We want to sell our own Chiavari chair to wedding and event hire firms: the white, armless banquet kind with bamboo-style rings and a spindle back, supplied with a loose cushion and a sash. They buy by the hundred, stack them wet, throw them in vans and expect them to look new next weekend. Plan on 50,000 a year. It has to cost us no more than about €45 complete, and it must stay white without anyone touching up paint.

Guests sit at 750 mm tables with a 30 mm top, so leave at least 200 mm for thighs above the cushion. Keep it within 450 mm wide, dressed, so ten fit round a big table. With cushions off, eight must stack no higher than 1.8 m. Crews carry these all day, so aim for 6.5 kg with the cushion. The cushion must stay put in use, come off by hand, and have a cover that goes in the wash. Customers already own sashes, 152 x 2,743 mm, and those must tie on without sliding down.

Strength: 2,000 N on the seat, and 400 N rearward at mid-back with the seat loaded. People also perch on the side, kneel near the front and put a foot on any rung, so take 1,000 N there. It mustn't go over when someone leans back. It gets rained on and hosed down, and I don't want rust runs, scratched dance floors or a chair that rocks.

# The design

**White that doesn't chip**

The back decides the frame. I take the 400 N lean at a height of 735 mm, and the seat joint is at 431, so the lever is 304 mm. That makes 122 Nm, or 61 Nm in each upright.

Turned beech looks right, but every ring has to be turned, every joint glued and the whole chair lacquered, which is too much labour for €45. Painted steel tube is strong, but paint chips where stacked chairs rub. Hollow polypropylene is white all through. An upright 31 mm across with a 4 mm wall has a section modulus of 2,040 mm³, so it sees 61,000 / 2,040 = 30 MPa, about where unfilled PP yields. It also bends 200 x 304³ / (3 x 1,500 x 31,600) = 40 mm. Glass filling still leaves about 11 mm.

A 22 x 1.2 steel tube has a modulus of 387 mm³. It sees 157 MPa, against 355 for S355, and bends about 2 mm. So I put steel inside and mould white PP over it. The core also keeps the plastic thin: 2.5 to 4.5 mm on the legs, where a solid 31 mm member would cool for many minutes and sink. The price is mass, and I expect trouble with the 6.5 kg.

The other cores are stock sections too: 12 x 1 in the back rails, 14 x 1.5 in the rear stretcher and side braces, 16 x 1.2 in the front stretcher, 19 x 19 x 2 in the aprons and 5 mm wire in the spindles. All four legs use the same tube, so one glide fits every foot.

**Eight in a stack**

If each chair stood on the seat below, eight would reach 920 + 7 x 449 = 4,063 mm. The legs have to pass the seat. I could set the rear legs outside a wide seat: within 450 mm, two 30 mm legs with 3 mm of clearance leave a 384 mm seat. But the uprights would then stand 420 mm apart at the seat instead of 285, and every cross member would grow in a chair that is already heavy.

So I narrow the seat instead, from 393 mm at the front to 248 between the uprights. Each chair sits 102 mm higher and 48 further forward, and eight make 920 + 7 x 102 = 1,634 mm. The rear legs pass the tapered sides with about 4 mm to spare. The leg rings are spaced so that none comes level with a skirt below. The next chair's front legs hang about 12 mm ahead of the seat.

The stack leans forward, its centre moving 168 mm. A bare chair's own centre is near 180 mm ahead of the rear feet by my rough sum, so the stack's is near 350, with the front feet at 404. Eight do stand on a level floor, but at 6.5 kg each without cushions they weigh 510 N, and a push of 510 x 54 / 1,634 = 17 N at the top tips them forward.

So eight go on a flat chair dolly with a 56 mm bar under the front feet. It tips them 8° back, and their centre, some 790 mm up, moves to 237 mm ahead of the rear feet. The front feet are then at 400, and the push grows to 510 x 163 / 1,618 = 51 N. For that, the dolly's front castors must stand at least 20 mm ahead of those feet, however they swivel, or the dolly itself tips sooner. The top stands 1,665 mm above the deck, so a deck up to 130 mm high keeps within 1.8 m. On a bare floor I allow five, which take 319 x 128 / 1,328 = 31 N.

The rear feet rake back to stand under the top of the back. With 1,000 N at mid-seat, 232 mm ahead of them, 232 Nm holds the chair down, and a 250 N lean at 735 mm takes 184. Feet straight below the seat joint would leave only 172, less than the lean takes.

**Two frames and a bolted joint**

A single moulding would have its side members along the mould's pull, where their rings are undercuts. I make a back frame and a front frame instead, each parted through the middle of its members and opened front to back. Each core is MIG-welded in a jig, zinc-plated and laid in the mould. Retracting pins hold it central, and sprung plugs close the open feet on a 0.6 mm countersink. The braces are moulded the same way, over bent tube.

Two 25 x 15 x 1.5 side rails on edge join the frames under the seat. If 2,000 N lands at mid-span, each rail takes 1,000 x 303 / 4 = 76 Nm, about 120 MPa. If the rails take all of the lean's moment, it adds 61 Nm at the rear end, about 95 MPa.

Each rail end has a 5 mm flange, bolted by two M6 screws to a 6 mm tapped pad on the apron core. The pad's face is flush with the plastic, so no moulding creeps under a screw. The flanges are powder-coated with their rails, though: for a joint of steel on steel, their clamped faces must be masked, and plated against rust, which isn't specified yet. Pad and flange are T-shaped. Their tongue reaches 24 mm below the screws, so the lean pulls each screw with 61 / 0.024 / 2 = 1.3 kN, against about 8 kN of preload at 10 Nm.

Lower down, the side braces tie front and rear legs together. Each is bonded on a 10.6 mm pin at either end, and epoxy fills the play. The pins are S355, because soft cold-heading steel would take a slight set at the front, where a foot on the brace puts about 250 MPa in a plain pin. The front pin also has a 14 mm collar where it is welded to the leg. Without it, the 1.2 mm wall would get about 29 Nm and hold 205 x 1.2 x 10.6² = 28 Nm. The collar stiffens the joint, which then draws about 38 Nm, but the wall holds 205 x 1.2 x 14² = 48. The braces leave the rear stretcher inside the uprights, clear of a stacked chair's legs.

**A seat narrower than its sitter**

The seat is PP-GF30, moulded in an open-and-shut tool, with a 2.5 mm wall and ribs 1.6 mm thick at the root. Cross ribs run unbroken over both side rails, and seven long ribs share a knee or a foot near the front or rear. Four screws come up through the rails, so nothing shows.

The cushion is 404 mm wide and stands out over the narrow part of the seat. Foam alone would fold there, so a 4 mm birch plywood board lies in a pocket underneath. With 500 N beyond the seat over a 150 mm length, at a lever of about 20 mm, it sees 10,000 / 400 = 25 MPa, against roughly 60. The zip across the rear is 270 mm long and a whole board would be 391 wide, so the board is two halves of one shape, turned over for the other side. Two hook-and-loop straps close round the uprights.

The sash goes round both uprights just above the spindle rail, where a pair of rings on each is meant to stop it sliding. One turn takes about 750 mm and leaves 2 m for the bow.

**Putting it together**

Weld, plate and overmould the frames; mould the braces. Put epoxy on the pins, slide the braces onto the back frame and push the front frame into their other ends. Drop in the side rails and tighten their screws with the feet on a flat plate, before the epoxy sets, so the chair cures without a rock. Then lay on the seat, screw it from below and press in the soft TPU glides. The cover is sewn first, then filled through its zip. The cushion straps on, and the sash is tied at the venue.

**Against the brief**

- Width: met, 404 mm at the cushion against 450.
- Thigh room: met. The cushion tops out at 487 mm, leaving 233 against 200.
- Stack of eight: height met, 1,634 mm, or at most 1,795 on the dolly. The 4 mm leg clearance and the stack's hold on the dolly are to be tested. The dolly costs extra, and the instructions allow no more than five chairs without it. Eight on a bare floor remain a hazard: will your customers use a dolly?
- Mass: missed. I sum 7.6 kg with the cushion; the steel cores are the reason. I see no cheap way to lose 1.1 kg: will you take the chair at 7.6, plus what the stronger ribs add?
- 2,000 N on the seat: to be tested. The rails are easy, but I estimate 60 MPa in the long ribs with the load near the front, and the material breaks at about 80.
- 1,000 N on the side or near the front: missed. I estimate up to 73 MPa under a knee or a foot, which leaves little for a jump. The ribs there must be deeper or closer together, until they hold 1,000 N with room to spare and pass the seat impact test for public seating; their size has to be worked out and tested, and adds some mass.
- 400 N on the back: met by calculation for a single push. Uprights 157 MPa; the spindle rail's core about 335 at its middle hole, even with free ends, against a yield of 355; side rails about 215 with both loads simply added. The life of the side rails' rear welds, the uprights' welds at the seat and the spindle rail's welds under repeated leaning is to be tested.
- 1,000 N on a rung: to be tested. I estimate about 250 MPa in the stretchers, 310 in a side brace and 300 in its front pin, against a yield of 355. The leg's wall gets about 38 Nm from that pin and holds 48. The stronger, collared pins may cost a little more.
- Tipping: to be tested. With 1,000 N on the seat, the chair goes over at a lean of about 232 / 0.735 = 315 N.
- Cushion and sash: the cushion comes off by hand, the cover comes off through its zip, and the sash has its length and its rings. Hold in use is to be tested, and so is the cover's shrinkage in the wash, once its fabric is chosen.
- Rain and hosing: to be tested. The steel is plated, or painted in the side rails, and the leg tubes are shut at the top, but their bores are plated only near the feet. Paint hardly reaches inside the side rails either, and their screw holes let water in. All these bores need a rust inhibitor, which has yet to be chosen.
- Floors and rocking: to be tested. The feet are soft and domed, and each chair is checked on a flat plate.
- Staying white: the frames, braces and seat are coloured through. Only the side rails under the seat are powder-coated, clear of a stacked chair. Wear, knocks in the van and sunlight are to be tested.
- €45 at 50,000 a year: not costed. Parts, tools, and welding and moulding times have to be worked out before release. Moulded-in rings, paint on the side rails only, stock tube, one glide and one board shape serve it.

To the buyer: the model that follows still has the weaker ribs. I can't release the chair until they are settled.

design.py (build123d, millimetres) builds the pieces and their assembly, and ends with product, the parts list, where each made piece names the folder of its shop programs. Its other words: bodies: what moves as one, the first standing still; joins: how the copies of a body hold; order: each copy with the way it comes from, and how far; in_place: wound, tied or threaded where it sits; carries: the load of its use; yearly: how many are made in a year; spec: the ratings, loads, sizes and flows of such a product. Part 1 of 2:

FILE: design.py
"""Chiavari chair in polypropylene over steel cores, with a loose cushion and a sash. The sitter faces +y."""
from functools import cache
from math import atan2, cos, degrees, pi, radians, sin, sqrt, tan

from build123d import *


# Uprights: the axis of the right one, from the leg's end to the finial's top
FOOT, KNEE, TOP = (177, 0, 4.6), (133, 77, 500), (172, 1, 918)
KNEE_R = 1000
FOOT_D, KNEE_D, TOP_D = 27, 31, 28
FINIAL_D, FINIAL_H, COLLAR = 32, 20, 27  # the collar's middle lies so far under the top
NECK_D = 24.5
LEG_RINGS, BACK_RINGS = (89, 197, 294, 370), (507, 582, 659, 735, 812)
BIG_BEAD, SMALL_BEAD = (4, 1.2), (3, 1.05)  # width and height of one ring of a pair

# Back rails: height, diameter, pitch of the rings
TOP_RAIL, SPINDLE_RAIL = (887, 20, 56), (BACK_RINGS[3], 17, 48)
UPPER_RAIL, LOWER_RAIL = (BACK_RINGS[2], 17, 48), (BACK_RINGS[1], 17, 48)
BACK_RAILS = (TOP_RAIL, SPINDLE_RAIL, UPPER_RAIL, LOWER_RAIL)
BOW_R = 1800
PLACES = range(-2, 3)  # five spindles, and five pairs of rings on a rail
SPINDLE_END_D, SPINDLE_D, SPINDLE_RING = 10.5, 13.5, 36

# Lower frame
FRONT_X, FRONT_Y, FRONT_D = 176, 404, 31
FRONT_RINGS = (98, 195, 279, 358)
STRETCHER_D, REAR_STRETCHER_Z, FOOTREST_D, FRONT_STRETCHER_Z = 19, FRONT_RINGS[3], 21, 282
STRETCHER_RINGS = (-109, -42, 42, 109)
APRON_Z, APRON, GUSSET_R, GUSSET_IN = 431, 25, 36, 8
GUSSET_WALL, POCKET_H, POCKET_X = 3.5, 24, (105, 129)  # a pocket in the front of each gusset
SPRUE_D, SPRUE_L, SPRUE_DRAFT = 5, 6, 1  # the stub of the sprue, widest at the apron
BRACE_D, BRACE_X = 18, 124  # it leaves the rear stretcher inside the upright, clear of a stacked chair's leg
BRACE_BENDS = ((46, 80), (165, 350))  # distance from the rear end, radius
BRACE_RINGS = (63, 133, 203)
DRAFT = 1

# Cores: without gas injection, a thick member needs one to keep its wall under 4.5. Stock sections
LEG_TUBE, LEG_WALL = 22, 1.2
LEG_BORE = LEG_TUBE - 2 * LEG_WALL
BAR, RUNG, FOOTREST = (12, 1), (14, 1.5), (16, 1.2)  # diameter and wall: back rails, braces and rear stretcher, front stretcher
RUNG_BORE = RUNG[0] - 2 * RUNG[1]
APRON_BOX = (19, 19, 2, 2.4)  # width, height, wall, corner radius; thick, for the melt's pressure
WIRE_D, WIRE_L, WIRE_HOLE = 5, 147, 5.4
CAP_T, END_COVER = 2.5, 2  # the plastic wraps a tube's end, and takes up its scatter in length
LEAD_IN = 0.6  # an open tube's end is countersunk, as the seat of the mould's sprung plug

# An upright's tube ends under the finial's neck; a headed core keeps the wall even in neck and ball. Depths under the top
TUBE_END, SPIGOT_END, SPIGOT_D, SPIGOT_BORE = 24, 29, LEG_BORE - 0.4, 12
KNOB_D, KNOB_DEPTHS, KNOB_RADII = 26, (3, 4.5, 14.5), (6, 4)  # its crown, and the upper and lower end of its rim
GROOVE_D, GROOVE, HOLLOW_END = 18, (17.5, 22.5), 11

# Side rails follow the seat's sides, and are bolted metal on metal to pads that lie flush in the aprons
RAIL_BOX, RAIL_X, RAIL_DROP = (15, 25, 1.5, 3), (88, 139), 8  # x at the rear and the front; its middle lies so far under the screws
PLATE_W, PLATE_H, TONGUE_W, TONGUE_L, PLATE_R = 52, 19, 22, 24, 3  # the T shape of pad and flange
PAD_T, PAD_RIM, FLANGE_T = 6, 2.5, 5
SCREW_D, SCREW_L, SCREW_HEAD, SCREW_KEY, SCREW_X, SCREW_CLEAR, TAP_DRILL = 6, 16, (10, 6), 5, 17, 7, 5  # ISO 4762 M6
WASHER_BORE, WASHER_D, WASHER_T = 6.4, 12, 1.6

# A brace is bonded on a pin at each end, and stops short of the frames
PIN_D, PIN_L, PIN_IN, PIN_CHAMFER, BRACE_GAP = 10.6, 32, 6, 1.5, 0.5  # PIN_IN of it lies in the frame's plastic
PIN_COLLAR = (14, 4)  # diameter and length; it spreads the front pin's load over the leg's thin wall

# Seat. Bare chairs stack 102 up and 48 forward, and the rear legs of the next four pass beside the narrow sides
SEAT_Z, SEAT_WALL, SEAT_EDGE_R, LIP_DEPTH = 449, 2.5, 5, 11
SEAT_SIDE = [(124, 42, 7), (124, 88, 60), (166, 232, 300)]  # x, y, radius
SKIRT_DEPTH, SKIRT_TO, SKIRT_R, RIM_DEPTH = 38, 230, 600, 14  # from y = SKIRT_TO the side skirt rises to the front rim
SEAT_GAP, LEG_GAP = 2, 3  # play beside rails and aprons, and round the front legs
RIB_T, RIB_DEPTH, RIB_DRAFT, RIB_PITCH, RIB_COUNT, LONG_RIBS = 1.2, 22, 0.6, 17.5, 17, 7  # the long ones share a knee or a foot near an apron
BELLY_L, BELLY_SLOPE = 244, 60  # between the rails the ribs run deeper, short of the room for a key at the screws
BOSS_D, BOSS_Y, BOSS_FLOOR, SEAT_PILOT = 8.4, 5 * RIB_PITCH, 1.8, 3.6
SEAT_SCREW_D, SEAT_SCREW_L, SEAT_SCREW_HEAD, SEAT_SCREW_CLEAR = 4.2, 35, (8, 3.4), 6  # up through the rails

# Glides: the stem fits the bore of 22 x 1.2 tube
GLIDE_D, GLIDE_H, SOLE_R = 27.5, 4, 40
STEM_L, STEM_D, STEM_BORE, BARBS = 17, 17.5, 13.5, (3, 7.5, 12)
BARB_D = LEG_BORE + 0.6  # the soft barbs grip at any scatter of the bore

# Cushion
CLOTH, CUSHION_H, CUSHION_EDGE_R = 0.5, 35, 3
CROWN_H, CROWN_W = 3, 30
CUSHION_REAR, CUSHION_FRONT, CUSHION_X, CUSHION_WAIST = 65, 421, 202, 205
CORNER_ANGLE, CORNER_RUN = 27, 34  # the cut corner that lies against an upright
CUSHION_RADII = (35, 45, 300, 45)
BORDER_Z, SEAM, BORDER_LAP = (2.5, 33), 6, 10
BOARD_T, BOARD_RIM, BOARD_PLAY = 4, 5, 0.5  # a board carries its sides beyond the seat, within a rim of foam
ZIP_GAP, ZIP_COIL, ZIP_TAPE, ZIP_SLIDER, SLIDER_X = 6, 3, 16, (10, 3, 5), -90
STRAP_Z, STRAP_W, STRAP_T, STRAP_R, STRAP_SEWN, STRAP_LAP = 468, 20, 1.2, 15.7, 18, (45, 200)

# Sash, as tied. A row gives the cloth's two edges; the gathers are even waves
SASH_T, FOLD, SASH_Z, SASH_R, SASH_SAG = 0.8, 3, (746, 871), (16.4, 15.2), (7, -14)
KNOT, KNOT_D, KNOT_L, KNOT_TILT = (2, -14, 815), 24, 38, 20
WING = [((85, 0, 779), (85, -10, 846)), ((6, -10, 810), (6, -11, 821))]
LOOPS = [[((4, -19, 812), (11, -18, 816)), ((12, -36, 795), (46, -34, 806)), ((15, -46, 762), (76, -44, 772)),
          ((13, -45, 738), (84, -44, 742)), ((10, -35, 726), (79, -33, 729)), ((8, -25, 738), (72, -23, 741)),
          ((8, -23, 770), (58, -21, 778)), ((4, -15, 810), (11, -15, 813))],
         [((-8, -18, 816), (-2, -20, 814)), ((-36, -32, 806), (-6, -38, 803)), ((-62, -42, 765), (-10, -47, 768)),
          ((-74, -43, 733), (-14, -47, 738)), ((-68, -32, 718), (-16, -36, 724)), ((-62, -22, 730), (-14, -26, 736)),
          ((-48, -20, 765), (-10, -23, 767)), ((-8, -14, 810), (-1, -15, 809))]]
TAILS = [[((-5, -11, 811), (3, -11, 811)), ((-24, -11, 745), (16, -10, 745)), ((-30, -24, 670), (24, -20, 682)),
          ((-64, -36, 555), (10, -32, 590)), ((-85, -40, 428), (-2, -38, 502))],
         [((-5, -8, 812), (3, -8, 812)), ((-30, -2, 740), (14, -1, 740)), ((-38, -13, 665), (24, -10, 675)),
          ((-48, -24, 550), (22, -21, 570)), ((-42, -28, 421), (9, -26, 477))]]

BASE = (Align.CENTER, Align.CENTER, Align.MIN)
SIDES = (1, -1)
X, Y, Z = Vector(1, 0, 0), Vector(0, 1, 0), Vector(0, 0, 1)

# The upright's two straights and its bend
LEG, BACK = Vector(KNEE) - Vector(FOOT), Vector(TOP) - Vector(KNEE)
KNEE_ANGLE = LEG.get_angle(BACK)
LEG_RUN, BACK_RUN = (v.length - KNEE_R * tan(radians(KNEE_ANGLE / 2)) for v in (LEG, BACK))
KNEE_RUN = KNEE_R * radians(KNEE_ANGLE)
UPRIGHT_L = LEG_RUN + KNEE_RUN + BACK_RUN


def sided(point, side):
    x, y, z = point
    return Vector(side * x, y, z)


def facing(origin, axis, toward=Y):
    """A place with its z along the axis, and its x as near to `toward` as can be."""
    axis = axis.normalized()
    return Plane(origin, toward - axis * toward.dot(axis), axis).location


def upright_place(side):
    return facing(sided(FOOT, side), sided(LEG, side), sided(BACK, side))


def station(run):
    """The place so far along an upright, from its own foot."""
    bent = min(max(run - LEG_RUN, 0), KNEE_RUN)
    return Pos(KNEE_R, 0, LEG_RUN) * Rot(0, degrees(bent / KNEE_R), 0) * Pos(-KNEE_R, 0, run - LEG_RUN - bent)


def run_to(z):
    run = z
    for _ in range(5):
        run += z - (upright_place(1) * station(run)).position.Z
    return run


def post(z, side=1):
    """An upright's axis at that height."""
    return Plane(upright_place(side) * station(run_to(z)))


def bow(z, x):
    """The point of a back rail's axis at x."""
    end = post(z).origin
    return Vector(x, end.Y + sqrt(BOW_R**2 - end.X**2) - sqrt(BOW_R**2 - x**2), z)


def across(z):
    """The middle between the uprights."""
    return Pos(0, post(z).origin.Y, z)


REAR_Y, DECK_Z = post(APRON_Z).origin.Y, SEAT_Z - SEAT_WALL
MIDDLE_Y = (REAR_Y + FRONT_Y) / 2
FRONT_CORE_L = DECK_Z - GLIDE_H - 2 * END_COVER - CAP_T
FRONT = Pos(0, FRONT_Y, 0)
SPINDLES = [(bow(SPINDLE_RAIL[0], k * SPINDLE_RAIL[2]), bow(TOP_RAIL[0], k * TOP_RAIL[2])) for k in PLACES]
FINIALS = [upright_place(s) * station(UPRIGHT_L) for s in SIDES]
SPINDLE_PLACES = [facing((a + b) / 2, b - a) for a, b in SPINDLES]
FRONT_FEET, CAPS = ([facing((s * FRONT_X, 0, z), Z) for s in SIDES] for z in (GLIDE_H, DECK_Z - END_COVER - CAP_T))

# A brace runs along its own z, and steps out along its own x
BRACE_Y = post(REAR_STRETCHER_Z).origin.Y + RUNG[0] / 2 + PIN_IN + BRACE_GAP
BRACE_STEP, BRACE_L = FRONT_X - BRACE_X, FRONT_Y - LEG_TUBE / 2 - PIN_IN - BRACE_GAP - BRACE_Y
BRACE_ENDS = [Location(), Pos(BRACE_STEP, 0, BRACE_L) * Rot(180, 0, 0)]
BRACES = [facing((s * BRACE_X, BRACE_Y, REAR_STRETCHER_Z), Y, X * s) for s in SIDES]
REAR_PINS, FRONT_PINS = ([at * end * Pos(0, 0, -PIN_IN - BRACE_GAP) for at in BRACES] for end in BRACE_ENDS)

# A pad's z points to its rail, and its y up; a rail runs along its own x, and the left one is the right one turned over
REAR_PADS = [facing((s * RAIL_X[0], REAR_Y + APRON_BOX[0] / 2, APRON_Z), Y, -X) for s in SIDES]
FRONT_PADS = [facing((s * RAIL_X[1], FRONT_Y - APRON_BOX[0] / 2, APRON_Z), -Y, X) for s in SIDES]
FLANGES = [at * Pos(0, 0, PAD_T) for at in REAR_PADS + FRONT_PADS]
RAIL_RUN = Vector(RAIL_X[1] - RAIL_X[0], FRONT_Y - REAR_Y - APRON_BOX[0] - 2 * (PAD_T + FLANGE_T), 0)
RAIL_MIDDLE, RAIL_ANGLE = Vector(sum(RAIL_X) / 2, MIDDLE_Y, APRON_Z - RAIL_DROP), RAIL_RUN.get_angle(Y)
RAILS = [facing(sided(RAIL_MIDDLE, s), Z * s, sided(RAIL_RUN, s)) for s in SIDES]
RAIL_TOP, RAIL_HOLES = RAIL_MIDDLE.Z + RAIL_BOX[1] / 2, [s * BOSS_Y / cos(radians(RAIL_ANGLE)) for s in SIDES]
BOSSES = [(at * Pos(x, 0, 0)).position for at in RAILS for x in RAIL_HOLES]


def rod(d, a, b):
    a, b = Vector(a), Vector(b)
    return facing(a, b - a, Y if abs((b - a).normalized().Y) < 0.9 else Z) * Solid.make_cylinder(d / 2, (b - a).length)


def tube(path, d, wall=None):
    """A round tube along a path; without a wall, its solid outside."""
    with BuildPart() as part:
        with BuildSketch(facing(path @ 0, path % 0)):
            Circle(d / 2)
            if wall:
                Circle(d / 2 - wall, mode=Mode.SUBTRACT)
        sweep(path=path)
    return part.part


def box_bar(section, length, hollow=True):
    """A rectangular tube along x, about its middle."""
    width, height, wall, radius = section
    with BuildPart() as part:
        with BuildSketch(Plane.YZ):
            RectangleRounded(width, height, radius)
            if hollow:
                RectangleRounded(width - 2 * wall, height - 2 * wall, radius - wall, mode=Mode.SUBTRACT)
        extrude(amount=length / 2, both=True)
    return part.part


def turned(*points):
    """A solid of revolution about z, from (radius, z) corners."""
    with BuildPart() as part:
        with BuildSketch(Plane.XZ):
            with BuildLine():
                Polyline(*points, close=True)
            make_face()
        revolve(axis=Axis.Z)
    return part.part


@cache
def ring_pair(d, bead):
    """Two bamboo rings on a member of diameter d."""
    r, (width, height) = d / 2, bead
    with BuildPart() as part:
        with BuildSketch(Plane.XZ):
            with BuildLine():
                for s in SIDES:
                    ThreePointArc((r + 0.3, 0), (r + height, s * width / 2), (r - 0.3, s * width))
                Polyline((r - 0.3, width), (r - 1, width), (r - 1, -width), (r - 0.3, -width))
            make_face()
        revolve(axis=Axis.Z)
    return part.part


def knee_path():
    return Edge.make_three_point_arc(*[station(LEG_RUN + KNEE_RUN * k / 2).position for k in range(3)])


def upright_path():
    """The axis of an upright's core."""
    with BuildLine() as path:
        add(knee_path())
        Line((0, 0, END_COVER), knee_path() @ 0)
        Line(knee_path() @ 1, station(UPRIGHT_L - TUBE_END).position)
    return Wire(path.edges().sort_by(Axis.Z))


def rail_path(rail):
    """A back rail's arc from upright to upright, about its own middle."""
    z, half = rail[0], post(rail[0]).origin.X
    return Edge.make_three_point_arc(*[bow(z, x) - bow(z, 0) for x in (-half, 0, half)])


def brace_path(short=0):
    (z1, r1), (z2, r2) = BRACE_BENDS
    with BuildLine(Plane.XZ) as path:
        FilletPolyline((0, short), (0, z1), (BRACE_STEP, z2), (BRACE_STEP, BRACE_L - short), radius=(r1, r2))
    return path.wire()


def rear_notches(z, middle):
    """The two upright cores, as a cross core sees them from its own middle."""
    return [Axis(post(z, s).origin - middle, post(z, s).z_dir) for s in SIDES]


FRONT_NOTCHES = [Axis((s * FRONT_X, 0, 0), Z) for s in SIDES]


def notch(axis):
    return rod(LEG_TUBE, axis.position - axis.direction * LEG_TUBE, axis.position + axis.direction * LEG_TUBE)


def spindle_holes(rail):
    """Where the spindle wires enter a rail's core, from its own middle."""
    ends = SPINDLES if rail == SPINDLE_RAIL else [pair[::-1] for pair in SPINDLES] if rail == TOP_RAIL else []
    return [Axis(a - bow(rail[0], 0), b - a) for a, b in ends]


def funnel(bore):
    """The mouth in the plastic at an open tube's end, and the countersink in the tube."""
    r = bore / 2 + LEAD_IN
    return turned((0, 0), (r, 0), (r, END_COVER), (0, END_COVER + r))


def open_tube(path, d, wall, ends=(Location(),)):
    with BuildPart() as part:
        add(tube(path, d, wall))
        add([at * funnel(d - 2 * wall) for at in ends], mode=Mode.SUBTRACT)
    return part.part


def make_upright_core():
    return open_tube(upright_path(), LEG_TUBE, LEG_WALL)


def make_front_leg_core():
    return open_tube(Edge.make_line((0, 0, END_COVER), (0, 0, END_COVER + FRONT_CORE_L)), LEG_TUBE, LEG_WALL)


def make_core_cap():
    """Welded on top of a front leg's tube, it keeps melt and water out."""
    with BuildPart() as part:
        Cylinder(LEG_TUBE / 2, CAP_T, align=BASE)
    return part.part


def knob_path():
    """The head of a finial's core, from its crown to its neck."""
    crown, upper, lower = KNOB_DEPTHS
    with BuildLine(Plane.XZ) as path:
        FilletPolyline((0, -crown), (KNOB_D / 2, -upper), (KNOB_D / 2, -lower), (SPIGOT_D / 2, -GROOVE[0]), radius=KNOB_RADII)
    return path.wire()


def make_finial_core(hollow=True):
    """Its spigot slides in the upright's tube to the jig's height, and is welded all round."""
    spigot, neck = SPIGOT_D / 2, GROOVE_D / 2
    shank = [(spigot, GROOVE[0]), (neck, GROOVE[0]), (neck, GROOVE[1]), (spigot, GROOVE[1]), (spigot, SPIGOT_END), (0, SPIGOT_END), (0, KNOB_DEPTHS[0])]
    with BuildPart() as part:
        revolve(Face(Wire([*knob_path().edges(), *Wire.make_polygon([(r, 0, -z) for r, z in shank], close=False).edges()])), Axis.Z)
        if hollow:
            add(rod(SPIGOT_BORE, Z * -SPIGOT_END, Z * -HOLLOW_END), mode=Mode.SUBTRACT)
    return part.part


def make_rail_core(rail):
    with BuildPart() as part:
        add(tube(rail_path(rail), *BAR))
        add([notch(a) for a in rear_notches(rail[0], bow(rail[0], 0))], mode=Mode.SUBTRACT)
        for hole in spindle_holes(rail):
            add(rod(WIRE_HOLE, hole.position, hole.position + hole.direction * BAR[0]), mode=Mode.SUBTRACT)
    return part.part


def make_spindle_core():
    with BuildPart() as part:
        Cylinder(WIRE_D / 2, WIRE_L)
    return part.part


def make_stretcher_core(section, notches):
    half = notches[0].position.X
    with BuildPart() as part:
        add(tube(Edge.make_line(X * -half, X * half), *section))
        add([notch(a) for a in notches], mode=Mode.SUBTRACT)
    return part.part


def screw_xs(rail_x):
    return [s * rail_x + t * SCREW_X for s in SIDES for t in SIDES]


def make_apron_core(notches, rail_x, inward):
    """The rail screws' tips pass its inner wall, behind the pads."""
    with BuildPart() as part:
        add(box_bar(APRON_BOX, 2 * notches[0].position.X))
        add([notch(a) for a in notches], mode=Mode.SUBTRACT)
        add([rod(SCREW_CLEAR, X * x, (x, inward * APRON_BOX[0], 0)) for x in screw_xs(rail_x)], mode=Mode.SUBTRACT)
    return part.part


def plate_outline(rim=0):
    """A T about the middle between its screws; the tongue backs the rail's lower half."""
    with BuildSketch() as outline:
        Rectangle(PLATE_W + 2 * rim, PLATE_H + 2 * rim)
        Rectangle(TONGUE_W + 2 * rim, TONGUE_L + rim, align=(Align.CENTER, Align.MAX))
        fillet(outline.vertices(), PLATE_R)
    return outline.sketch


def make_plate(thickness, hole=None):
    """A pad, tapped M6, or a rail's flange, with clearance holes."""
    with BuildPart() as part:
        extrude(plate_outline(), thickness, dir=Z)
        if hole:
            with Locations(*[(s * SCREW_X, 0) for s in SIDES]):
                Hole(hole / 2)
    return part.part


def make_brace_pin(tube_d, tube_way, collar=None):
    """Its root is notched for the tube that it is welded to."""
    with BuildPart() as part:
        add(rod(PIN_D, Z * -PIN_IN / 2, Z * PIN_L))
        chamfer(part.edges().sort_by(Axis.Z)[-1], PIN_CHAMFER)
        if collar:
            add(rod(collar[0], Z * -PIN_IN / 2, Z * collar[1]))
        add(Pos(0, 0, -tube_d / 2) * rod(tube_d, tube_way * -PIN_D, tube_way * PIN_D), mode=Mode.SUBTRACT)
    return part.part


def make_brace_core():
    return open_tube(brace_path(END_COVER), *RUNG, BRACE_ENDS)


def make_side_rail():
    """Mitred at both ends, for its flanges."""
    with BuildPart() as part:
        add(box_bar(RAIL_BOX, RAIL_RUN.length + RAIL_BOX[0]))
        Box(RAIL_RUN.Y, RAIL_RUN.Y, 2 * RAIL_BOX[1], rotation=(0, 0, RAIL_ANGLE), mode=Mode.INTERSECT)
        with Locations(*[(x, 0) for x in RAIL_HOLES]):
            Hole(SEAT_SCREW_CLEAR / 2)
    return part.part


def upright_d(run):
    """The upright tapers from its bend toward both ends."""
    below, above = max(LEG_RUN - run, 0) / LEG_RUN, max(run - LEG_RUN - KNEE_RUN, 0) / (BACK_RUN - COLLAR)
    return KNEE_D - below * (KNEE_D - FOOT_D) - above * (KNEE_D - TOP_D)

def upright():
    ball = FINIAL_H / 2
    with BuildPart() as finial:
        with BuildSketch(Plane.XZ):
            with BuildLine():
                crown = Spline((0, 0), (0.28 * FINIAL_D, -0.1 * ball), (0.45 * FINIAL_D, -0.42 * ball), (FINIAL_D / 2, -ball),
                               (NECK_D / 2 + 0.8, -1.85 * ball), tangents=((1, 0), (-1, -0.8)))
                waist = TangentArc(crown @ 1, (NECK_D / 2 + 0.6, -2.15 * ball), tangent=crown % 1)
                Polyline(waist @ 1, (TOP_D / 2, BIG_BEAD[0] + 1 - COLLAR), (TOP_D / 2, -COLLAR), (KNEE_D / 2, -BACK_RUN), (0, -BACK_RUN), (0, 0))
            make_face()
        revolve(axis=Axis.Z)
    with BuildPart() as part:
        Cone(FOOT_D / 2, KNEE_D / 2, LEG_RUN, align=BASE)
        add(tube(Wire([knee_path()]), KNEE_D))
        add(station(UPRIGHT_L) * finial.part)
        runs = [*map(run_to, LEG_RINGS + BACK_RINGS), UPRIGHT_L - COLLAR]
        add([station(s) * ring_pair(upright_d(s), BIG_BEAD) for s in runs])
    return part.part


def spindle():
    half, end, middle = (SPINDLES[2][1] - SPINDLES[2][0]).length / 2, SPINDLE_END_D / 2, SPINDLE_D / 2
    with BuildPart() as part:
        add(turned((0, -half), (end, -half), (middle, -SPINDLE_RING), (middle, SPINDLE_RING), (end, half), (0, half)))
        add([Pos(0, 0, s * SPINDLE_RING) * ring_pair(SPINDLE_D - 0.1, SMALL_BEAD) for s in SIDES])
    return part.part


def apron(half, inward):
    """The square bar under the seat, between legs at +-half."""
    with BuildPart() as part:
        with BuildSketch(Plane.XZ):
            Rectangle(2 * half - 4, APRON)
        extrude(amount=APRON / 2, both=True, taper=DRAFT)
        add(sprue(inward, SPRUE_L))
    return part.part

def sprue(inward, length):
    return facing(Y * inward * APRON / 2, Y * inward, X) * Solid.make_cone(SPRUE_D / 2, SPRUE_D / 2 - length * tan(radians(SPRUE_DRAFT)), length)


def gussets(half):
    """The rear apron flows into both uprights."""
    with BuildPart() as part:
        with BuildSketch(Plane.XZ):
            with Locations((0, APRON / 2)):
                Rectangle(2 * half - 4, APRON + GUSSET_R - GUSSET_IN, align=(Align.CENTER, Align.MAX))
            with Locations((0, -APRON / 2)):
                RectangleRounded(2 * (half - GUSSET_IN), 3 * GUSSET_R, GUSSET_R, align=(Align.CENTER, Align.MAX), mode=Mode.SUBTRACT)
        extrude(amount=APRON / 2, dir=-Y, taper=DRAFT)
    return part.part


def gusset_pockets():
    with BuildPart() as part:
        with BuildSketch(Plane.XZ.offset(APRON / 2 - GUSSET_WALL)):
            with Locations(*[(s * sum(POCKET_X) / 2, 0.3 - APRON / 2 - POCKET_H / 2) for s in SIDES]):
                Rectangle(POCKET_X[1] - POCKET_X[0], POCKET_H)
        extrude(amount=APRON, dir=Y, taper=-DRAFT)
    return part.part


def brace_boss():
    """The round seat at a brace's end, about the pin's root."""
    return turned((0, -PIN_IN), (BRACE_D / 2 + 0.15, -PIN_IN), (BRACE_D / 2, PIN_IN), (0, PIN_IN))


def pad_boss():
    """The plastic round and behind a pad, flush with its face."""
    with BuildPart() as part:
        extrude(Pos(0, 0, -PAD_RIM) * plate_outline(PAD_RIM), PAD_RIM + PAD_T, dir=Z, taper=DRAFT)
    return part.part


def fittings(pins, pads):
    return [*[at * rod(PIN_D, Z * -PIN_IN, Z * PIN_L) for at in pins], *[at * make_plate(PAD_T) for at in pads]]


@cache
def back_core():
    """The outside of the back's welded core."""
    with BuildPart() as part:
        add([upright_place(s) * tube(upright_path(), LEG_TUBE) for s in SIDES])
        add([at * make_finial_core(False) for at in FINIALS])
        add([Pos(bow(rail[0], 0)) * tube(rail_path(rail), BAR[0]) for rail in BACK_RAILS])
        add([rod(WIRE_D, a, b) for a, b in SPINDLES])
        add(rod(RUNG[0], *[post(REAR_STRETCHER_Z, s).origin for s in SIDES]))
        add(across(APRON_Z) * box_bar(APRON_BOX, 2 * post(APRON_Z).origin.X, False))
        add(fittings(REAR_PINS, REAR_PADS))
    return part.part


@cache
def back_body():
    half = post(APRON_Z).origin.X
    with BuildPart() as part:
        add(upright_place(1) * upright())
        mirror(about=Plane.YZ)
        add([Pos(bow(rail[0], 0)) * tube(rail_path(rail), rail[1]) for rail in BACK_RAILS])
        add([facing(bow(z, k * pitch), Vector(BOW_R, k * pitch, 0)) * ring_pair(d, SMALL_BEAD) for z, d, pitch in BACK_RAILS for k in PLACES])
        add([at * shape for shape in [spindle()] for at in SPINDLE_PLACES])
        add(rod(STRETCHER_D, *[post(REAR_STRETCHER_Z, s).origin for s in SIDES]))
        add([across(REAR_STRETCHER_Z) * facing(X * x, X) * ring_pair(STRETCHER_D, SMALL_BEAD) for x in STRETCHER_RINGS])
        add(across(APRON_Z) * apron(half, 1))
        add(across(APRON_Z) * gussets(half))
        add(across(APRON_Z) * gusset_pockets(), mode=Mode.SUBTRACT)
        add([at * brace_boss() for at in REAR_PINS] + [at * pad_boss() for at in REAR_PADS])
    return part.part


def make_back_frame():
    with BuildPart() as part:
        add(back_body())
        add(back_core(), mode=Mode.SUBTRACT)
        add([upright_place(s) * funnel(LEG_BORE) for s in SIDES], mode=Mode.SUBTRACT)
    return part.part


@cache
def front_core():
    """The outside of the front's welded core."""
    with BuildPart() as part:
        add([at * rod(LEG_TUBE, Z * END_COVER, Z * (END_COVER + FRONT_CORE_L + CAP_T)) for at in FRONT_FEET])
        add(rod(FOOTREST[0], *[(s * FRONT_X, 0, FRONT_STRETCHER_Z) for s in SIDES]))
        add(Pos(0, 0, APRON_Z) * box_bar(APRON_BOX, 2 * FRONT_X, False))
        add([FRONT.inverse() * fitting for fitting in fittings(FRONT_PINS, FRONT_PADS)])
        add([FRONT.inverse() * at * rod(PIN_COLLAR[0], Z * -PIN_IN, Z * PIN_COLLAR[1]) for at in FRONT_PINS])
    return part.part


@cache
def front_body():
    taper = (FRONT_D - FOOT_D) / (DECK_Z - GLIDE_H)
    with BuildPart() as leg:
        Cone(FOOT_D / 2, FRONT_D / 2, DECK_Z - GLIDE_H, align=BASE)
        chamfer(leg.edges().sort_by(Axis.Z)[-1], 1.5)
        add([Pos(0, 0, z - GLIDE_H) * ring_pair(FOOT_D + taper * (z - GLIDE_H), BIG_BEAD) for z in FRONT_RINGS])
    with BuildPart() as part:
        add([at * leg.part for at in FRONT_FEET])
        add(rod(FOOTREST_D, *[(s * FRONT_X, 0, FRONT_STRETCHER_Z) for s in SIDES]))
        add(Pos(0, 0, APRON_Z) * apron(FRONT_X, -1))
        add([FRONT.inverse() * at * brace_boss() for at in FRONT_PINS] + [FRONT.inverse() * at * pad_boss() for at in FRONT_PADS])
    return part.part


def make_front_frame():
    with BuildPart() as part:
        add(front_body())
        add(front_core(), mode=Mode.SUBTRACT)
        add([at * funnel(LEG_BORE) for at in FRONT_FEET], mode=Mode.SUBTRACT)
    return part.part


def brace_body():
    path = brace_path()
    with BuildPart() as part:
        add(tube(path, BRACE_D))
        add([facing(path @ (s / path.length), path % (s / path.length), -Y) * ring_pair(BRACE_D, SMALL_BEAD) for s in BRACE_RINGS])
    return part.part


def make_side_brace():
    with BuildPart() as part:
        add(brace_body())
        add(tube(brace_path(END_COVER), RUNG[0]), mode=Mode.SUBTRACT)
        add([at * funnel(RUNG_BORE) for at in BRACE_ENDS], mode=Mode.SUBTRACT)
    return part.part


def rounded_outline(half, inset=0):
    """A symmetric outline from the (x, y, radius) corners of its right half."""
    corners = [*half, *[(-x, y, r) for x, y, r in half[::-1]]]
    with BuildSketch() as outline:
        Polygon(*[(x, y) for x, y, _ in corners], align=None)
        for x, y, r in corners:
            fillet(outline.vertices().sort_by_distance((x, y, 0))[0], r)
        if inset:
            offset(amount=-inset)
    return outline.sketch


SEAT_CORNER = FRONT_D / 2 + LEG_GAP + SEAT_WALL
SEAT_X, REST = FRONT_X + SEAT_CORNER, APRON_Z + APRON / 2 - SEAT_Z
SEAT_HALF = [*SEAT_SIDE, (SEAT_X, FRONT_Y - SEAT_CORNER / 2, 4 * SEAT_CORNER), (SEAT_X, FRONT_Y + SEAT_CORNER, SEAT_CORNER)]


def under_seat():
    """All that lies below the lower edge of the skirt and the front rim."""
    front, low = FRONT_Y + 3 * SEAT_CORNER, -2 * SKIRT_DEPTH
    with BuildPart() as part:
        with BuildSketch(Plane.YZ) as side:
            Polygon((0, -SKIRT_DEPTH), (0, low), (front, low), (front, -RIM_DEPTH), (FRONT_Y, -RIM_DEPTH), (SKIRT_TO, -SKIRT_DEPTH), align=None)
            fillet(side.vertices().sort_by_distance((SKIRT_TO, -SKIRT_DEPTH, 0))[0], SKIRT_R)
        extrude(amount=SEAT_X + 2 * SEAT_CORNER, both=True)
    return part.part


def seat_block(wall):
    """The seat's outside, or so far within it. Its top lies at z = 0."""
    with BuildPart() as part:
        extrude(Pos(0, 0, -SKIRT_DEPTH) * rounded_outline(SEAT_HALF, wall), SKIRT_DEPTH - wall, dir=Z, taper=DRAFT)
        fillet(part.edges().group_by(Axis.Z)[-1], SEAT_EDGE_R - wall)
    return part.part


def seat_ribs():
    """They run unbroken over the side rails to the skirt, and rest on both aprons."""
    rail = RAIL_TOP - SEAT_Z
    belly = [RAIL_MIDDLE + RAIL_RUN * (s * BELLY_L / 2 / RAIL_RUN.Y) - X * (RAIL_BOX[0] / 2 + SEAT_GAP) for s in (-1, 1)]
    with BuildPart() as depth:
        with Locations((0, MIDDLE_Y, rail)):
            Box(3 * SEAT_X, FRONT_Y - REAR_Y - APRON - 2 * SEAT_GAP, -rail, align=BASE)
        with Locations((0, MIDDLE_Y, REST)):
            Box(3 * SEAT_X, FRONT_Y, -REST, align=BASE)
        fillet(depth.edges().filter_by(Axis.X).group_by(Axis.Z)[1].sort_by(Axis.Y)[1:-1], SEAT_GAP)  # the steps onto the aprons
        with BuildSketch(Plane.XY.offset(rail)):
            Polygon(*[(p.X, p.Y) for p in belly], *[(-p.X, p.Y) for p in belly[::-1]], align=None)
        extrude(amount=RIB_DEPTH + rail, dir=-Z, taper=BELLY_SLOPE)
    with BuildPart() as part:
        with BuildSketch(Plane.XY.offset(-RIB_DEPTH)):
            with Locations((0, MIDDLE_Y)), GridLocations(0, RIB_PITCH, 1, RIB_COUNT):
                Rectangle(2 * SEAT_X, RIB_T)
            for y, x in zip((REAR_Y, FRONT_Y), RAIL_X):
                with Locations((0, y)):
                    Rectangle(2 * x, RIB_T)
        extrude(amount=RIB_DEPTH, taper=-RIB_DRAFT)
        with BuildSketch(Plane.XY.offset(-RIB_DEPTH)):
            with Locations((0, MIDDLE_Y)), GridLocations(RIB_PITCH, 0, LONG_RIBS, 1):
                Rectangle(RIB_T, FRONT_Y - REAR_Y)
        extrude(amount=RIB_DEPTH, taper=-RIB_DRAFT)
        add(depth.part, mode=Mode.INTERSECT)
        with BuildSketch(Plane.XY.offset(rail)):
            with Locations(*[(p.X, p.Y) for p in BOSSES]):
                Circle(BOSS_D / 2)
        extrude(amount=-rail, taper=-RIB_DRAFT)
    return part.part


def make_seat():
    with BuildPart() as hollow:
        add(seat_block(SEAT_WALL))
        add(seat_ribs(), mode=Mode.SUBTRACT)
    with BuildPart() as part:
        add(seat_block(0))
        add(hollow.part, mode=Mode.SUBTRACT)
        add(under_seat(), mode=Mode.SUBTRACT)
        with BuildSketch(Plane.YZ) as slot:  # the skirt rests on the rear apron, and a lip hangs behind it
            near, far = REAR_Y - APRON / 2 - SEAT_GAP, REAR_Y + APRON / 2 + SEAT_GAP
            Polygon((0, -LIP_DEPTH), (0, -SKIRT_DEPTH), (far + 2, -SKIRT_DEPTH), (far, REST), (near, REST), (near - 0.1, -LIP_DEPTH), align=None)
            fillet(slot.vertices().sort_by_distance((far, REST, 0))[0], SEAT_GAP)
        extrude(amount=SEAT_X, both=True, mode=Mode.SUBTRACT)
        with BuildSketch(Plane.XY.offset(RAIL_TOP - SEAT_Z)):
            with Locations(*[(p.X, p.Y) for p in BOSSES]):
                Circle(SEAT_PILOT / 2)
        extrude(amount=SEAT_Z - RAIL_TOP - BOSS_FLOOR, taper=RIB_DRAFT, mode=Mode.SUBTRACT)
    return part.part


def glide_bore():
    return turned((0, -1), (STEM_BORE / 2 - 0.3, -1), (STEM_BORE / 2, STEM_L), (0, STEM_L))


def make_glide():
    """The leg's end lies at z = 0; the sole is domed, for the raked legs."""
    stem, barb, rim = STEM_D / 2, BARB_D / 2, GLIDE_D / 2
    barbs = [p for z in BARBS for p in ((stem, z - 0.2), (barb, z), (barb, z + 1.5), (stem, z + 3.5))]
    with BuildPart() as part:
        with BuildSketch(Plane.XZ):
            with BuildLine():
                sole = TangentArc((0, -GLIDE_H), (rim, SOLE_R - GLIDE_H - sqrt(SOLE_R**2 - rim**2)), tangent=(1, 0))
                Polyline(sole @ 1, (rim, -0.06), (stem, 0.06), *barbs, (stem, STEM_L - 0.1), (STEM_BORE / 2, STEM_L), (0, STEM_L), sole @ 0)
            make_face()
        revolve(axis=Axis.Z)
        add(glide_bore(), mode=Mode.SUBTRACT)
    return part.part


# The cushion's cut corner lies at the strap on the upright; there the border begins, and the zip panels lap over it
CORNER_WAY = Vector(cos(radians(CORNER_ANGLE)), sin(radians(CORNER_ANGLE)), 0)
TOUCH = post(STRAP_Z).origin - Z * STRAP_Z + Z.cross(CORNER_WAY) * (STRAP_R + 1.5 * STRAP_T + CLOTH)
CORNERS = [TOUCH + CORNER_WAY * (CUSHION_REAR - TOUCH.Y) / CORNER_WAY.Y, TOUCH + CORNER_WAY * CORNER_RUN,
           Vector(CUSHION_X, CUSHION_WAIST), Vector(CUSHION_X, CUSHION_FRONT)]
LAP_WAY = (TOUCH - Z.cross(CORNER_WAY) * CLOTH - CORNERS[0]).normalized()
ZIP_CORNERS = [CORNERS[0], CORNERS[0] + LAP_WAY * (CORNERS[1] - CORNERS[0]).length, *CORNERS[2:]]
CUSHION_HALF, ZIP_HALF = ([(p.X, p.Y, r) for p, r in zip(corners, CUSHION_RADII)] for corners in (CORNERS, ZIP_CORNERS))
ZIP_Z, BORDER_W = sum(BORDER_Z) / 2, BORDER_Z[1] - BORDER_Z[0]
PANEL_W = (BORDER_W - ZIP_GAP) / 2


def pad(depth):
    """The crowned pad, so far under the cover's face."""
    slope = atan2(CROWN_H, CROWN_W)
    drop = depth * tan(pi / 4 - slope / 2)
    with BuildPart() as part:
        extrude(Pos(0, 0, depth) * rounded_outline(CUSHION_HALF, CLOTH + depth), CUSHION_H - depth - drop, dir=Z)
        extrude(part.faces().sort_by(Axis.Z)[-1], CROWN_H - depth + drop, taper=90 - degrees(slope))
        fillet([e for e in part.edges() if e.bounding_box().size.Z < 0.01 and e.center().Z < CUSHION_H + 1], CUSHION_EDGE_R - depth)
    return part.part


def make_foam():
    """A pocket in its underside locates the boards."""
    with BuildPart() as part:
        add(pad(CLOTH))
        extrude(rounded_outline(CUSHION_HALF, 2 * CLOTH + BOARD_RIM), CLOTH + BOARD_T, dir=Z, taper=DRAFT, mode=Mode.SUBTRACT)
    return part.part


def make_cushion_board():
    """The board is in two butted halves, so that each passes through the zip; the left one is the right one turned over."""
    with BuildPart() as part:
        extrude(rounded_outline(CUSHION_HALF, 2 * CLOTH + BOARD_RIM + BOARD_PLAY), BOARD_T / 2, both=True)
        split(bisect_by=Plane.YZ)
    return part.part


def make_cover_panel(z, keep):
    """Top or bottom: its seam allowance lies inside the border."""
    with BuildPart() as part:
        add(pad(0))
        add(pad(CLOTH), mode=Mode.SUBTRACT)
        split(bisect_by=Plane.XY.offset(z), keep=keep)
    return part.part


def band(half, insets, width, end, mode):
    """A strip round the cushion, about z = 0: the length behind its two ends, or the rest."""
    cut = [end + Z.cross(CORNER_WAY) * s * SEAM for s in (-5, 1)]
    with BuildPart() as part:
        with BuildSketch():
            add(rounded_outline(half, insets[0]))
            add(rounded_outline(half, insets[1]), mode=Mode.SUBTRACT)
            Polygon(*cut, *[sided(p, -1) for p in cut[::-1]], align=None, mode=mode)
        extrude(amount=width / 2, both=True)
    return part.part


def make_cover_border():
    return band(CUSHION_HALF, (0, CLOTH), BORDER_W, TOUCH, Mode.SUBTRACT)


def make_zip_panel():
    """One above the zip and one below."""
    return band(ZIP_HALF, (0, CLOTH), PANEL_W, TOUCH + CORNER_WAY * BORDER_LAP, Mode.INTERSECT)


def make_zip():
    """Size 3 coil zip, along the whole rear."""
    with BuildPart() as part:
        add(band(ZIP_HALF, (CLOTH, 1.8 * CLOTH), ZIP_TAPE, TOUCH, Mode.INTERSECT))
        add(band(ZIP_HALF, (0, 1.4 * CLOTH), ZIP_COIL, TOUCH - CORNER_WAY * SEAM, Mode.INTERSECT))
        with Locations((SLIDER_X, CUSHION_REAR + 1.5 * CLOTH - ZIP_SLIDER[1] / 2, 0)):
            Box(*ZIP_SLIDER)
    return part.part


def make_strap():
    """Closed round an upright with its ends lapped; its middle, at +x, lies flat on the border."""
    with BuildPart() as part:
        with BuildSketch():
            Circle(STRAP_R + STRAP_T)
            Circle(STRAP_R, mode=Mode.SUBTRACT)
            with Locations((STRAP_R + STRAP_T, 0)):
                Rectangle(STRAP_T, STRAP_SEWN)
        extrude(amount=STRAP_W / 2, both=True)
        with BuildSketch(Plane.XZ.rotated((0, 0, STRAP_LAP[0]))):
            with Locations((STRAP_R + 1.5 * STRAP_T, 0)):
                Rectangle(STRAP_T, STRAP_W)
        revolve(axis=Axis.Z, revolution_arc=STRAP_LAP[1] - STRAP_LAP[0])
    return part.part


def make_seat_screw():
    # The head's recess is left out
    d, length, r, height = SEAT_SCREW_D, SEAT_SCREW_L, SEAT_SCREW_HEAD[0] / 2, SEAT_SCREW_HEAD[1]
    return turned((0, -length), (d / 4, -length), (d / 2, d / 4 - length), (d / 2, 0), (r, 0), (r, height / 3), (0.6 * r, height), (0, height))


def make_rail_screw():
    with BuildPart() as part:
        Cylinder(SCREW_HEAD[0] / 2, SCREW_HEAD[1], align=BASE)
        add(rod(SCREW_D, (0, 0, 0), Z * -SCREW_L))
        with BuildSketch(Plane.XY.offset(SCREW_HEAD[1])):
            RegularPolygon(SCREW_KEY / 2, 6, major_radius=False)
        extrude(amount=-SCREW_HEAD[1] / 2, mode=Mode.SUBTRACT)
    return part.part


def make_washer():
    with BuildPart() as part:
        Cylinder(WASHER_D / 2, WASHER_T, align=BASE)
        Hole(WASHER_BORE / 2)
    return part.part

def folds(a, b, depth, out):
    """The section of a gathered cloth from edge a to edge b."""
    a, b = Vector(a), Vector(b)
    line = [a + (b - a) * (k / 10) + out * depth * sin(pi * k / 2) for k in range(11)]
    faces = [Edge.make_spline([p + out * t for p in line], parameters=list(range(11))) for t in (0, SASH_T)]
    return Wire([faces[0], Edge.make_line(faces[0] @ 1, faces[1] @ 1), faces[1], Edge.make_line(faces[1] @ 0, faces[0] @ 0)])


def ribbon(rows, steps):
    """A length of gathered cloth through its rows."""
    left, right = (Edge.make_spline([Vector(p) for p in edge]) for edge in zip(*rows))
    sections = []
    for t in (k / steps for k in range(steps + 1)):
        width = right @ t - left @ t
        sections.append(folds(left @ t, right @ t, min(width.length / 12, FOLD), width.cross(left % t + right % t).normalized()))
    return Solid.make_loft(sections)

def make_sash():
    """As tied, about its knot."""
    low, high = (Plane(facing(post(z).origin, BACK)) for z in SASH_Z)
    outs = [low.x_dir.rotate(Axis((0, 0, 0), low.z_dir), -a) for a in range(0, 181, 20)]
    wrap = [(low.origin + out * SASH_R[0], high.origin + out * SASH_R[1], 0, out) for out in outs]
    middle = [Vector(0, p.Y, p.Z) + low.z_dir * sag for p, sag in zip(wrap[0][:2], SASH_SAG)]
    front = [folds(*middle, 0, Y), folds(*wrap[0])]
    wing = [folds(*wrap[-1]), *[folds(*row, FOLD * share, -Y) for row, share in zip(WING, (1, 0.6))]]
    with BuildPart() as knot:
        Cylinder(KNOT_D / 2, KNOT_L, rotation=(0, 90 - KNOT_TILT, 0))
        fillet(knot.edges().filter_by(GeomType.CIRCLE), 0.45 * KNOT_D)
    with BuildPart() as part:
        add([Solid.make_loft(rows) for rows in (front, [folds(*row) for row in wrap], wing)])
        mirror(about=Plane.YZ)
        add(Pos(KNOT) * knot.part)
        add([ribbon(rows, 18) for rows in LOOPS] + [ribbon(rows, 6) for rows in TAILS])
    return Part([Pos(-Vector(KNOT)) * solid for solid in part.solids()])


if __name__ == "__main__":
    upright_core, leg_core, cap, wire = make_upright_core(), make_front_leg_core(), make_core_cap(), make_spindle_core()
    rail, rail_pad, flange = make_side_rail(), make_plate(PAD_T, SCREW_D), make_plate(FLANGE_T, SCREW_CLEAR)
    rear_pin, front_pin = make_brace_pin(RUNG[0], X), make_brace_pin(LEG_TUBE, Y, PIN_COLLAR)
    brace, brace_core, glide, strap = make_side_brace(), make_brace_core(), make_glide(), make_strap()
    rail_screw, seat_screw, washer, zip_panel = make_rail_screw(), make_seat_screw(), make_washer(), make_zip_panel()
    finial_core, board = make_finial_core(), make_cushion_board()
    front_legs = [FRONT * at for at in FRONT_FEET]
    screws = [at * Pos(s * SCREW_X, 0, FLANGE_T) for at in FLANGES for s in SIDES]
    cushion = Pos(0, 0, SEAT_Z)
    assembly = Compound(children=[
        Location() * make_back_frame(),  # Back frame-1
        *[upright_place(s) * upright_core for s in SIDES],  # Upright core
        *[at * finial_core for at in FINIALS],  # Finial core
        Pos(bow(TOP_RAIL[0], 0)) * make_rail_core(TOP_RAIL),  # Top rail core-1
        Pos(bow(SPINDLE_RAIL[0], 0)) * make_rail_core(SPINDLE_RAIL),  # Spindle rail core-1
        Pos(bow(UPPER_RAIL[0], 0)) * make_rail_core(UPPER_RAIL),  # Upper rail core-1
        Pos(bow(LOWER_RAIL[0], 0)) * make_rail_core(LOWER_RAIL),  # Lower rail core-1
        *[at * wire for at in SPINDLE_PLACES],  # Spindle core
        across(APRON_Z) * make_apron_core(rear_notches(APRON_Z, across(APRON_Z).position), RAIL_X[0], 1),  # Rear apron core-1
        across(REAR_STRETCHER_Z) * make_stretcher_core(RUNG, rear_notches(REAR_STRETCHER_Z, across(REAR_STRETCHER_Z).position)),  # Rear stretcher core-1
        FRONT * make_front_frame(),  # Front frame-1
        *[at * leg_core for at in front_legs],  # Front leg core
        *[FRONT * at * cap for at in CAPS],  # Core cap
        Pos(0, FRONT_Y, APRON_Z) * make_apron_core(FRONT_NOTCHES, RAIL_X[1], -1),  # Front apron core-1
        Pos(0, FRONT_Y, FRONT_STRETCHER_Z) * make_stretcher_core(FOOTREST, FRONT_NOTCHES),  # Front stretcher core-1
        *[at * rail_pad for at in REAR_PADS + FRONT_PADS],  # Rail pad
        *[at * rear_pin for at in REAR_PINS],  # Rear brace pin
        *[at * front_pin for at in FRONT_PINS],  # Front brace pin
        *[at * brace for at in BRACES],  # Side brace
        *[at * brace_core for at in BRACES],  # Brace core
        *[at * rail for at in RAILS],  # Side rail
        *[at * flange for at in FLANGES],  # Rail flange
        *[at * washer for at in screws],  # Washer
        *[at * Pos(0, 0, WASHER_T) * rail_screw for at in screws],  # Rail screw
        Pos(0, 0, SEAT_Z) * make_seat(),  # Seat-1
        *[facing(p - Z * RAIL_BOX[1] / 2, -Z) * seat_screw for p in BOSSES],  # Seat screw
        *[at * glide for at in [*map(upright_place, SIDES), *front_legs]],  # Glide
        cushion * make_foam(),  # Foam-1
        *[cushion * Pos(0, 0, CLOTH + BOARD_T / 2) * Rot(0, turn, 0) * board for turn in (0, 180)],  # Cushion board
        cushion * make_cover_panel(BORDER_Z[1] - SEAM, Keep.TOP),  # Cover top-1
        cushion * make_cover_panel(BORDER_Z[0] + SEAM, Keep.BOTTOM),  # Cover bottom-1
        cushion * Pos(0, 0, ZIP_Z) * make_cover_border(),  # Cover border-1
        *[cushion * Pos(0, 0, ZIP_Z + s * (ZIP_GAP + PANEL_W) / 2) * zip_panel for s in SIDES],  # Zip panel
        cushion * Pos(0, 0, ZIP_Z) * make_zip(),  # Zip-1
        *[facing(post(STRAP_Z, s).origin, Z * s, sided(Z.cross(CORNER_WAY), s)) * strap for s in SIDES],  # Strap
        Pos(KNOT) * make_sash(),  # Sash-1
    ])


def copies(name, *numbers):
    return [f"{name}-{n}" for n in numbers or (1,)]


def joined(first, others, how):
    return [[first, other, how] for other in others]


def put(names, way, travel):
    return {"put": names, "from": list(way), "travel": travel}


def made(name, material, finish):
    return {"folder": name.lower().replace(" ", "_"), "material": material, "finish": finish}


STEEL, KNOB_STEEL, WHITE = "structural steel S355", "cold-heading steel C10C", "#f2f1f6 plastic"
CORES = ["Upright core", "Top rail core", "Spindle rail core", "Upper rail core", "Lower rail core", "Spindle core", "Rear apron core",
         "Rear stretcher core", "Front leg core", "Front apron core", "Front stretcher core", "Brace core", "Rail pad",
         "Rear brace pin", "Front brace pin"]
SPINDLE_CORES = copies("Spindle core", 1, 2, 3, 4, 5)
BACK_BARS = [f"{name} core-1" for name in ("Top rail", "Spindle rail", "Upper rail", "Lower rail", "Rear apron", "Rear stretcher")]
FRONT_BARS = ["Front apron core-1", "Front stretcher core-1"]
BACK_CORE = [*BACK_BARS, *SPINDLE_CORES, *[c for name in ("Upright core", "Finial core", "Rail pad", "Rear brace pin") for c in copies(name, 1, 2)]]
FRONT_CORE = [*FRONT_BARS, *[c for name in ("Front leg core", "Core cap", "Front brace pin") for c in copies(name, 1, 2)], *copies("Rail pad", 3, 4)]
LEGS = copies("Upright core", 1, 2) + copies("Front leg core", 1, 2)
GLIDES = copies("Glide", 1, 2, 3, 4)
ZIP_PANELS = copies("Zip panel", 1, 2)

product = {
    "name": "Chiavari chair",
    "yearly": 50000,
    "pieces": {
        **{name: made(name, "PP", WHITE) for name in ("Back frame", "Front frame", "Side brace")},
        **{name: made(name, STEEL, "zinc steel") for name in CORES},  # zinc-plated after welding, pads and pins too
        "Finial core": made("Finial core", KNOB_STEEL, "zinc steel"),
        "Core cap": made("Core cap", "steel DC01", "zinc steel"),
        **{name: made(name, STEEL, "white paint") for name in ("Side rail", "Rail flange")},
        "Seat": made("Seat", "PP-GF30", WHITE),
        "Glide": made("Glide", "TPU", "dark grey plastic"),
        "Foam": made("Foam", "foam", "#efe6c4 foam"),
        "Cushion board": made("Cushion board", "plywood", "birch"),  # exterior birch, face grain across the chair
        **{name: made(name, "fabric", "#f4f1ee fabric") for name in ("Cover top", "Cover bottom", "Cover border", "Zip panel")},
        "Zip": {"bought": "coil zip, size 3, 270 long", "material": "fabric", "finish": "#c9c4c8 fabric", "grams": 4},
        "Strap": {"bought": "hook-and-loop strap 20 x 150", "material": "fabric", "finish": "#f4f1ee fabric", "grams": 2},
        "Sash": {"bought": "hemmed polyester chair sash 152 x 2743", "material": "fabric", "finish": "#a85c08 fabric", "grams": 60},
        "Washer": {"bought": "ISO7089 M6", "finish": "zinc steel"},
        "Rail screw": {"bought": "ISO4762 M6x16", "finish": "zinc steel"},  # class 8.8, tightened to 10 Nm; its locking patch is left out
        "Seat screw": {"bought": "TAPPING 4.2x35"},
    },
    "bodies": {"chair": ["Back frame-1"]},  # cushion and sash come off by hand
    "joins": [  # the welds are MIG, all round, in a jig; their beads are left out
        *[[leg, bar, "weld"] for leg in LEGS[:2] for bar in BACK_BARS],
        *[[leg, bar, "weld"] for leg in LEGS[2:] for bar in FRONT_BARS],
        *[[bar, wire, "weld"] for bar in BACK_BARS[:2] for wire in SPINDLE_CORES],
        *[[f"Upright core-{n}", f"Finial core-{n}", "weld"] for n in (1, 2)],
        *[[f"Front leg core-{n}", f"{name}-{n}", "weld"] for n in (1, 2) for name in ("Core cap", "Front brace pin")],
        *joined("Rear stretcher core-1", copies("Rear brace pin", 1, 2), "weld"),
        *joined("Rear apron core-1", copies("Rail pad", 1, 2), "weld"),
        *joined("Front apron core-1", copies("Rail pad", 3, 4), "weld"),
        *[[f"Side rail-{n}", flange, "weld"] for n in (1, 2) for flange in copies("Rail flange", n, n + 2)],
        *[[f"Brace core-{n}", f"{end} brace pin-{n}", "glue"] for n in (1, 2) for end in ("Rear", "Front")],  # gap-filling epoxy, metal to metal
        *joined("Back frame-1", BACK_CORE, "overmould"),
        *joined("Front frame-1", FRONT_CORE, "overmould"),
        *[[f"Side brace-{n}", f"Brace core-{n}", "overmould"] for n in (1, 2)],
        *[[glide, leg, "press"] for glide, leg in zip(GLIDES, LEGS)],
        *joined("Cover border-1", ["Cover top-1", "Cover bottom-1", *ZIP_PANELS], "sew"),
        *[[panel, other, "sew"] for panel, face in zip(ZIP_PANELS, ("top", "bottom")) for other in (f"Cover {face}-1", "Zip-1", "Strap-1", "Strap-2")],
        *[[tied, "Back frame-1", "tie"] for tied in ("Strap-1", "Strap-2", "Sash-1")],  # a strap's lap shuts by hook and loop
    ],
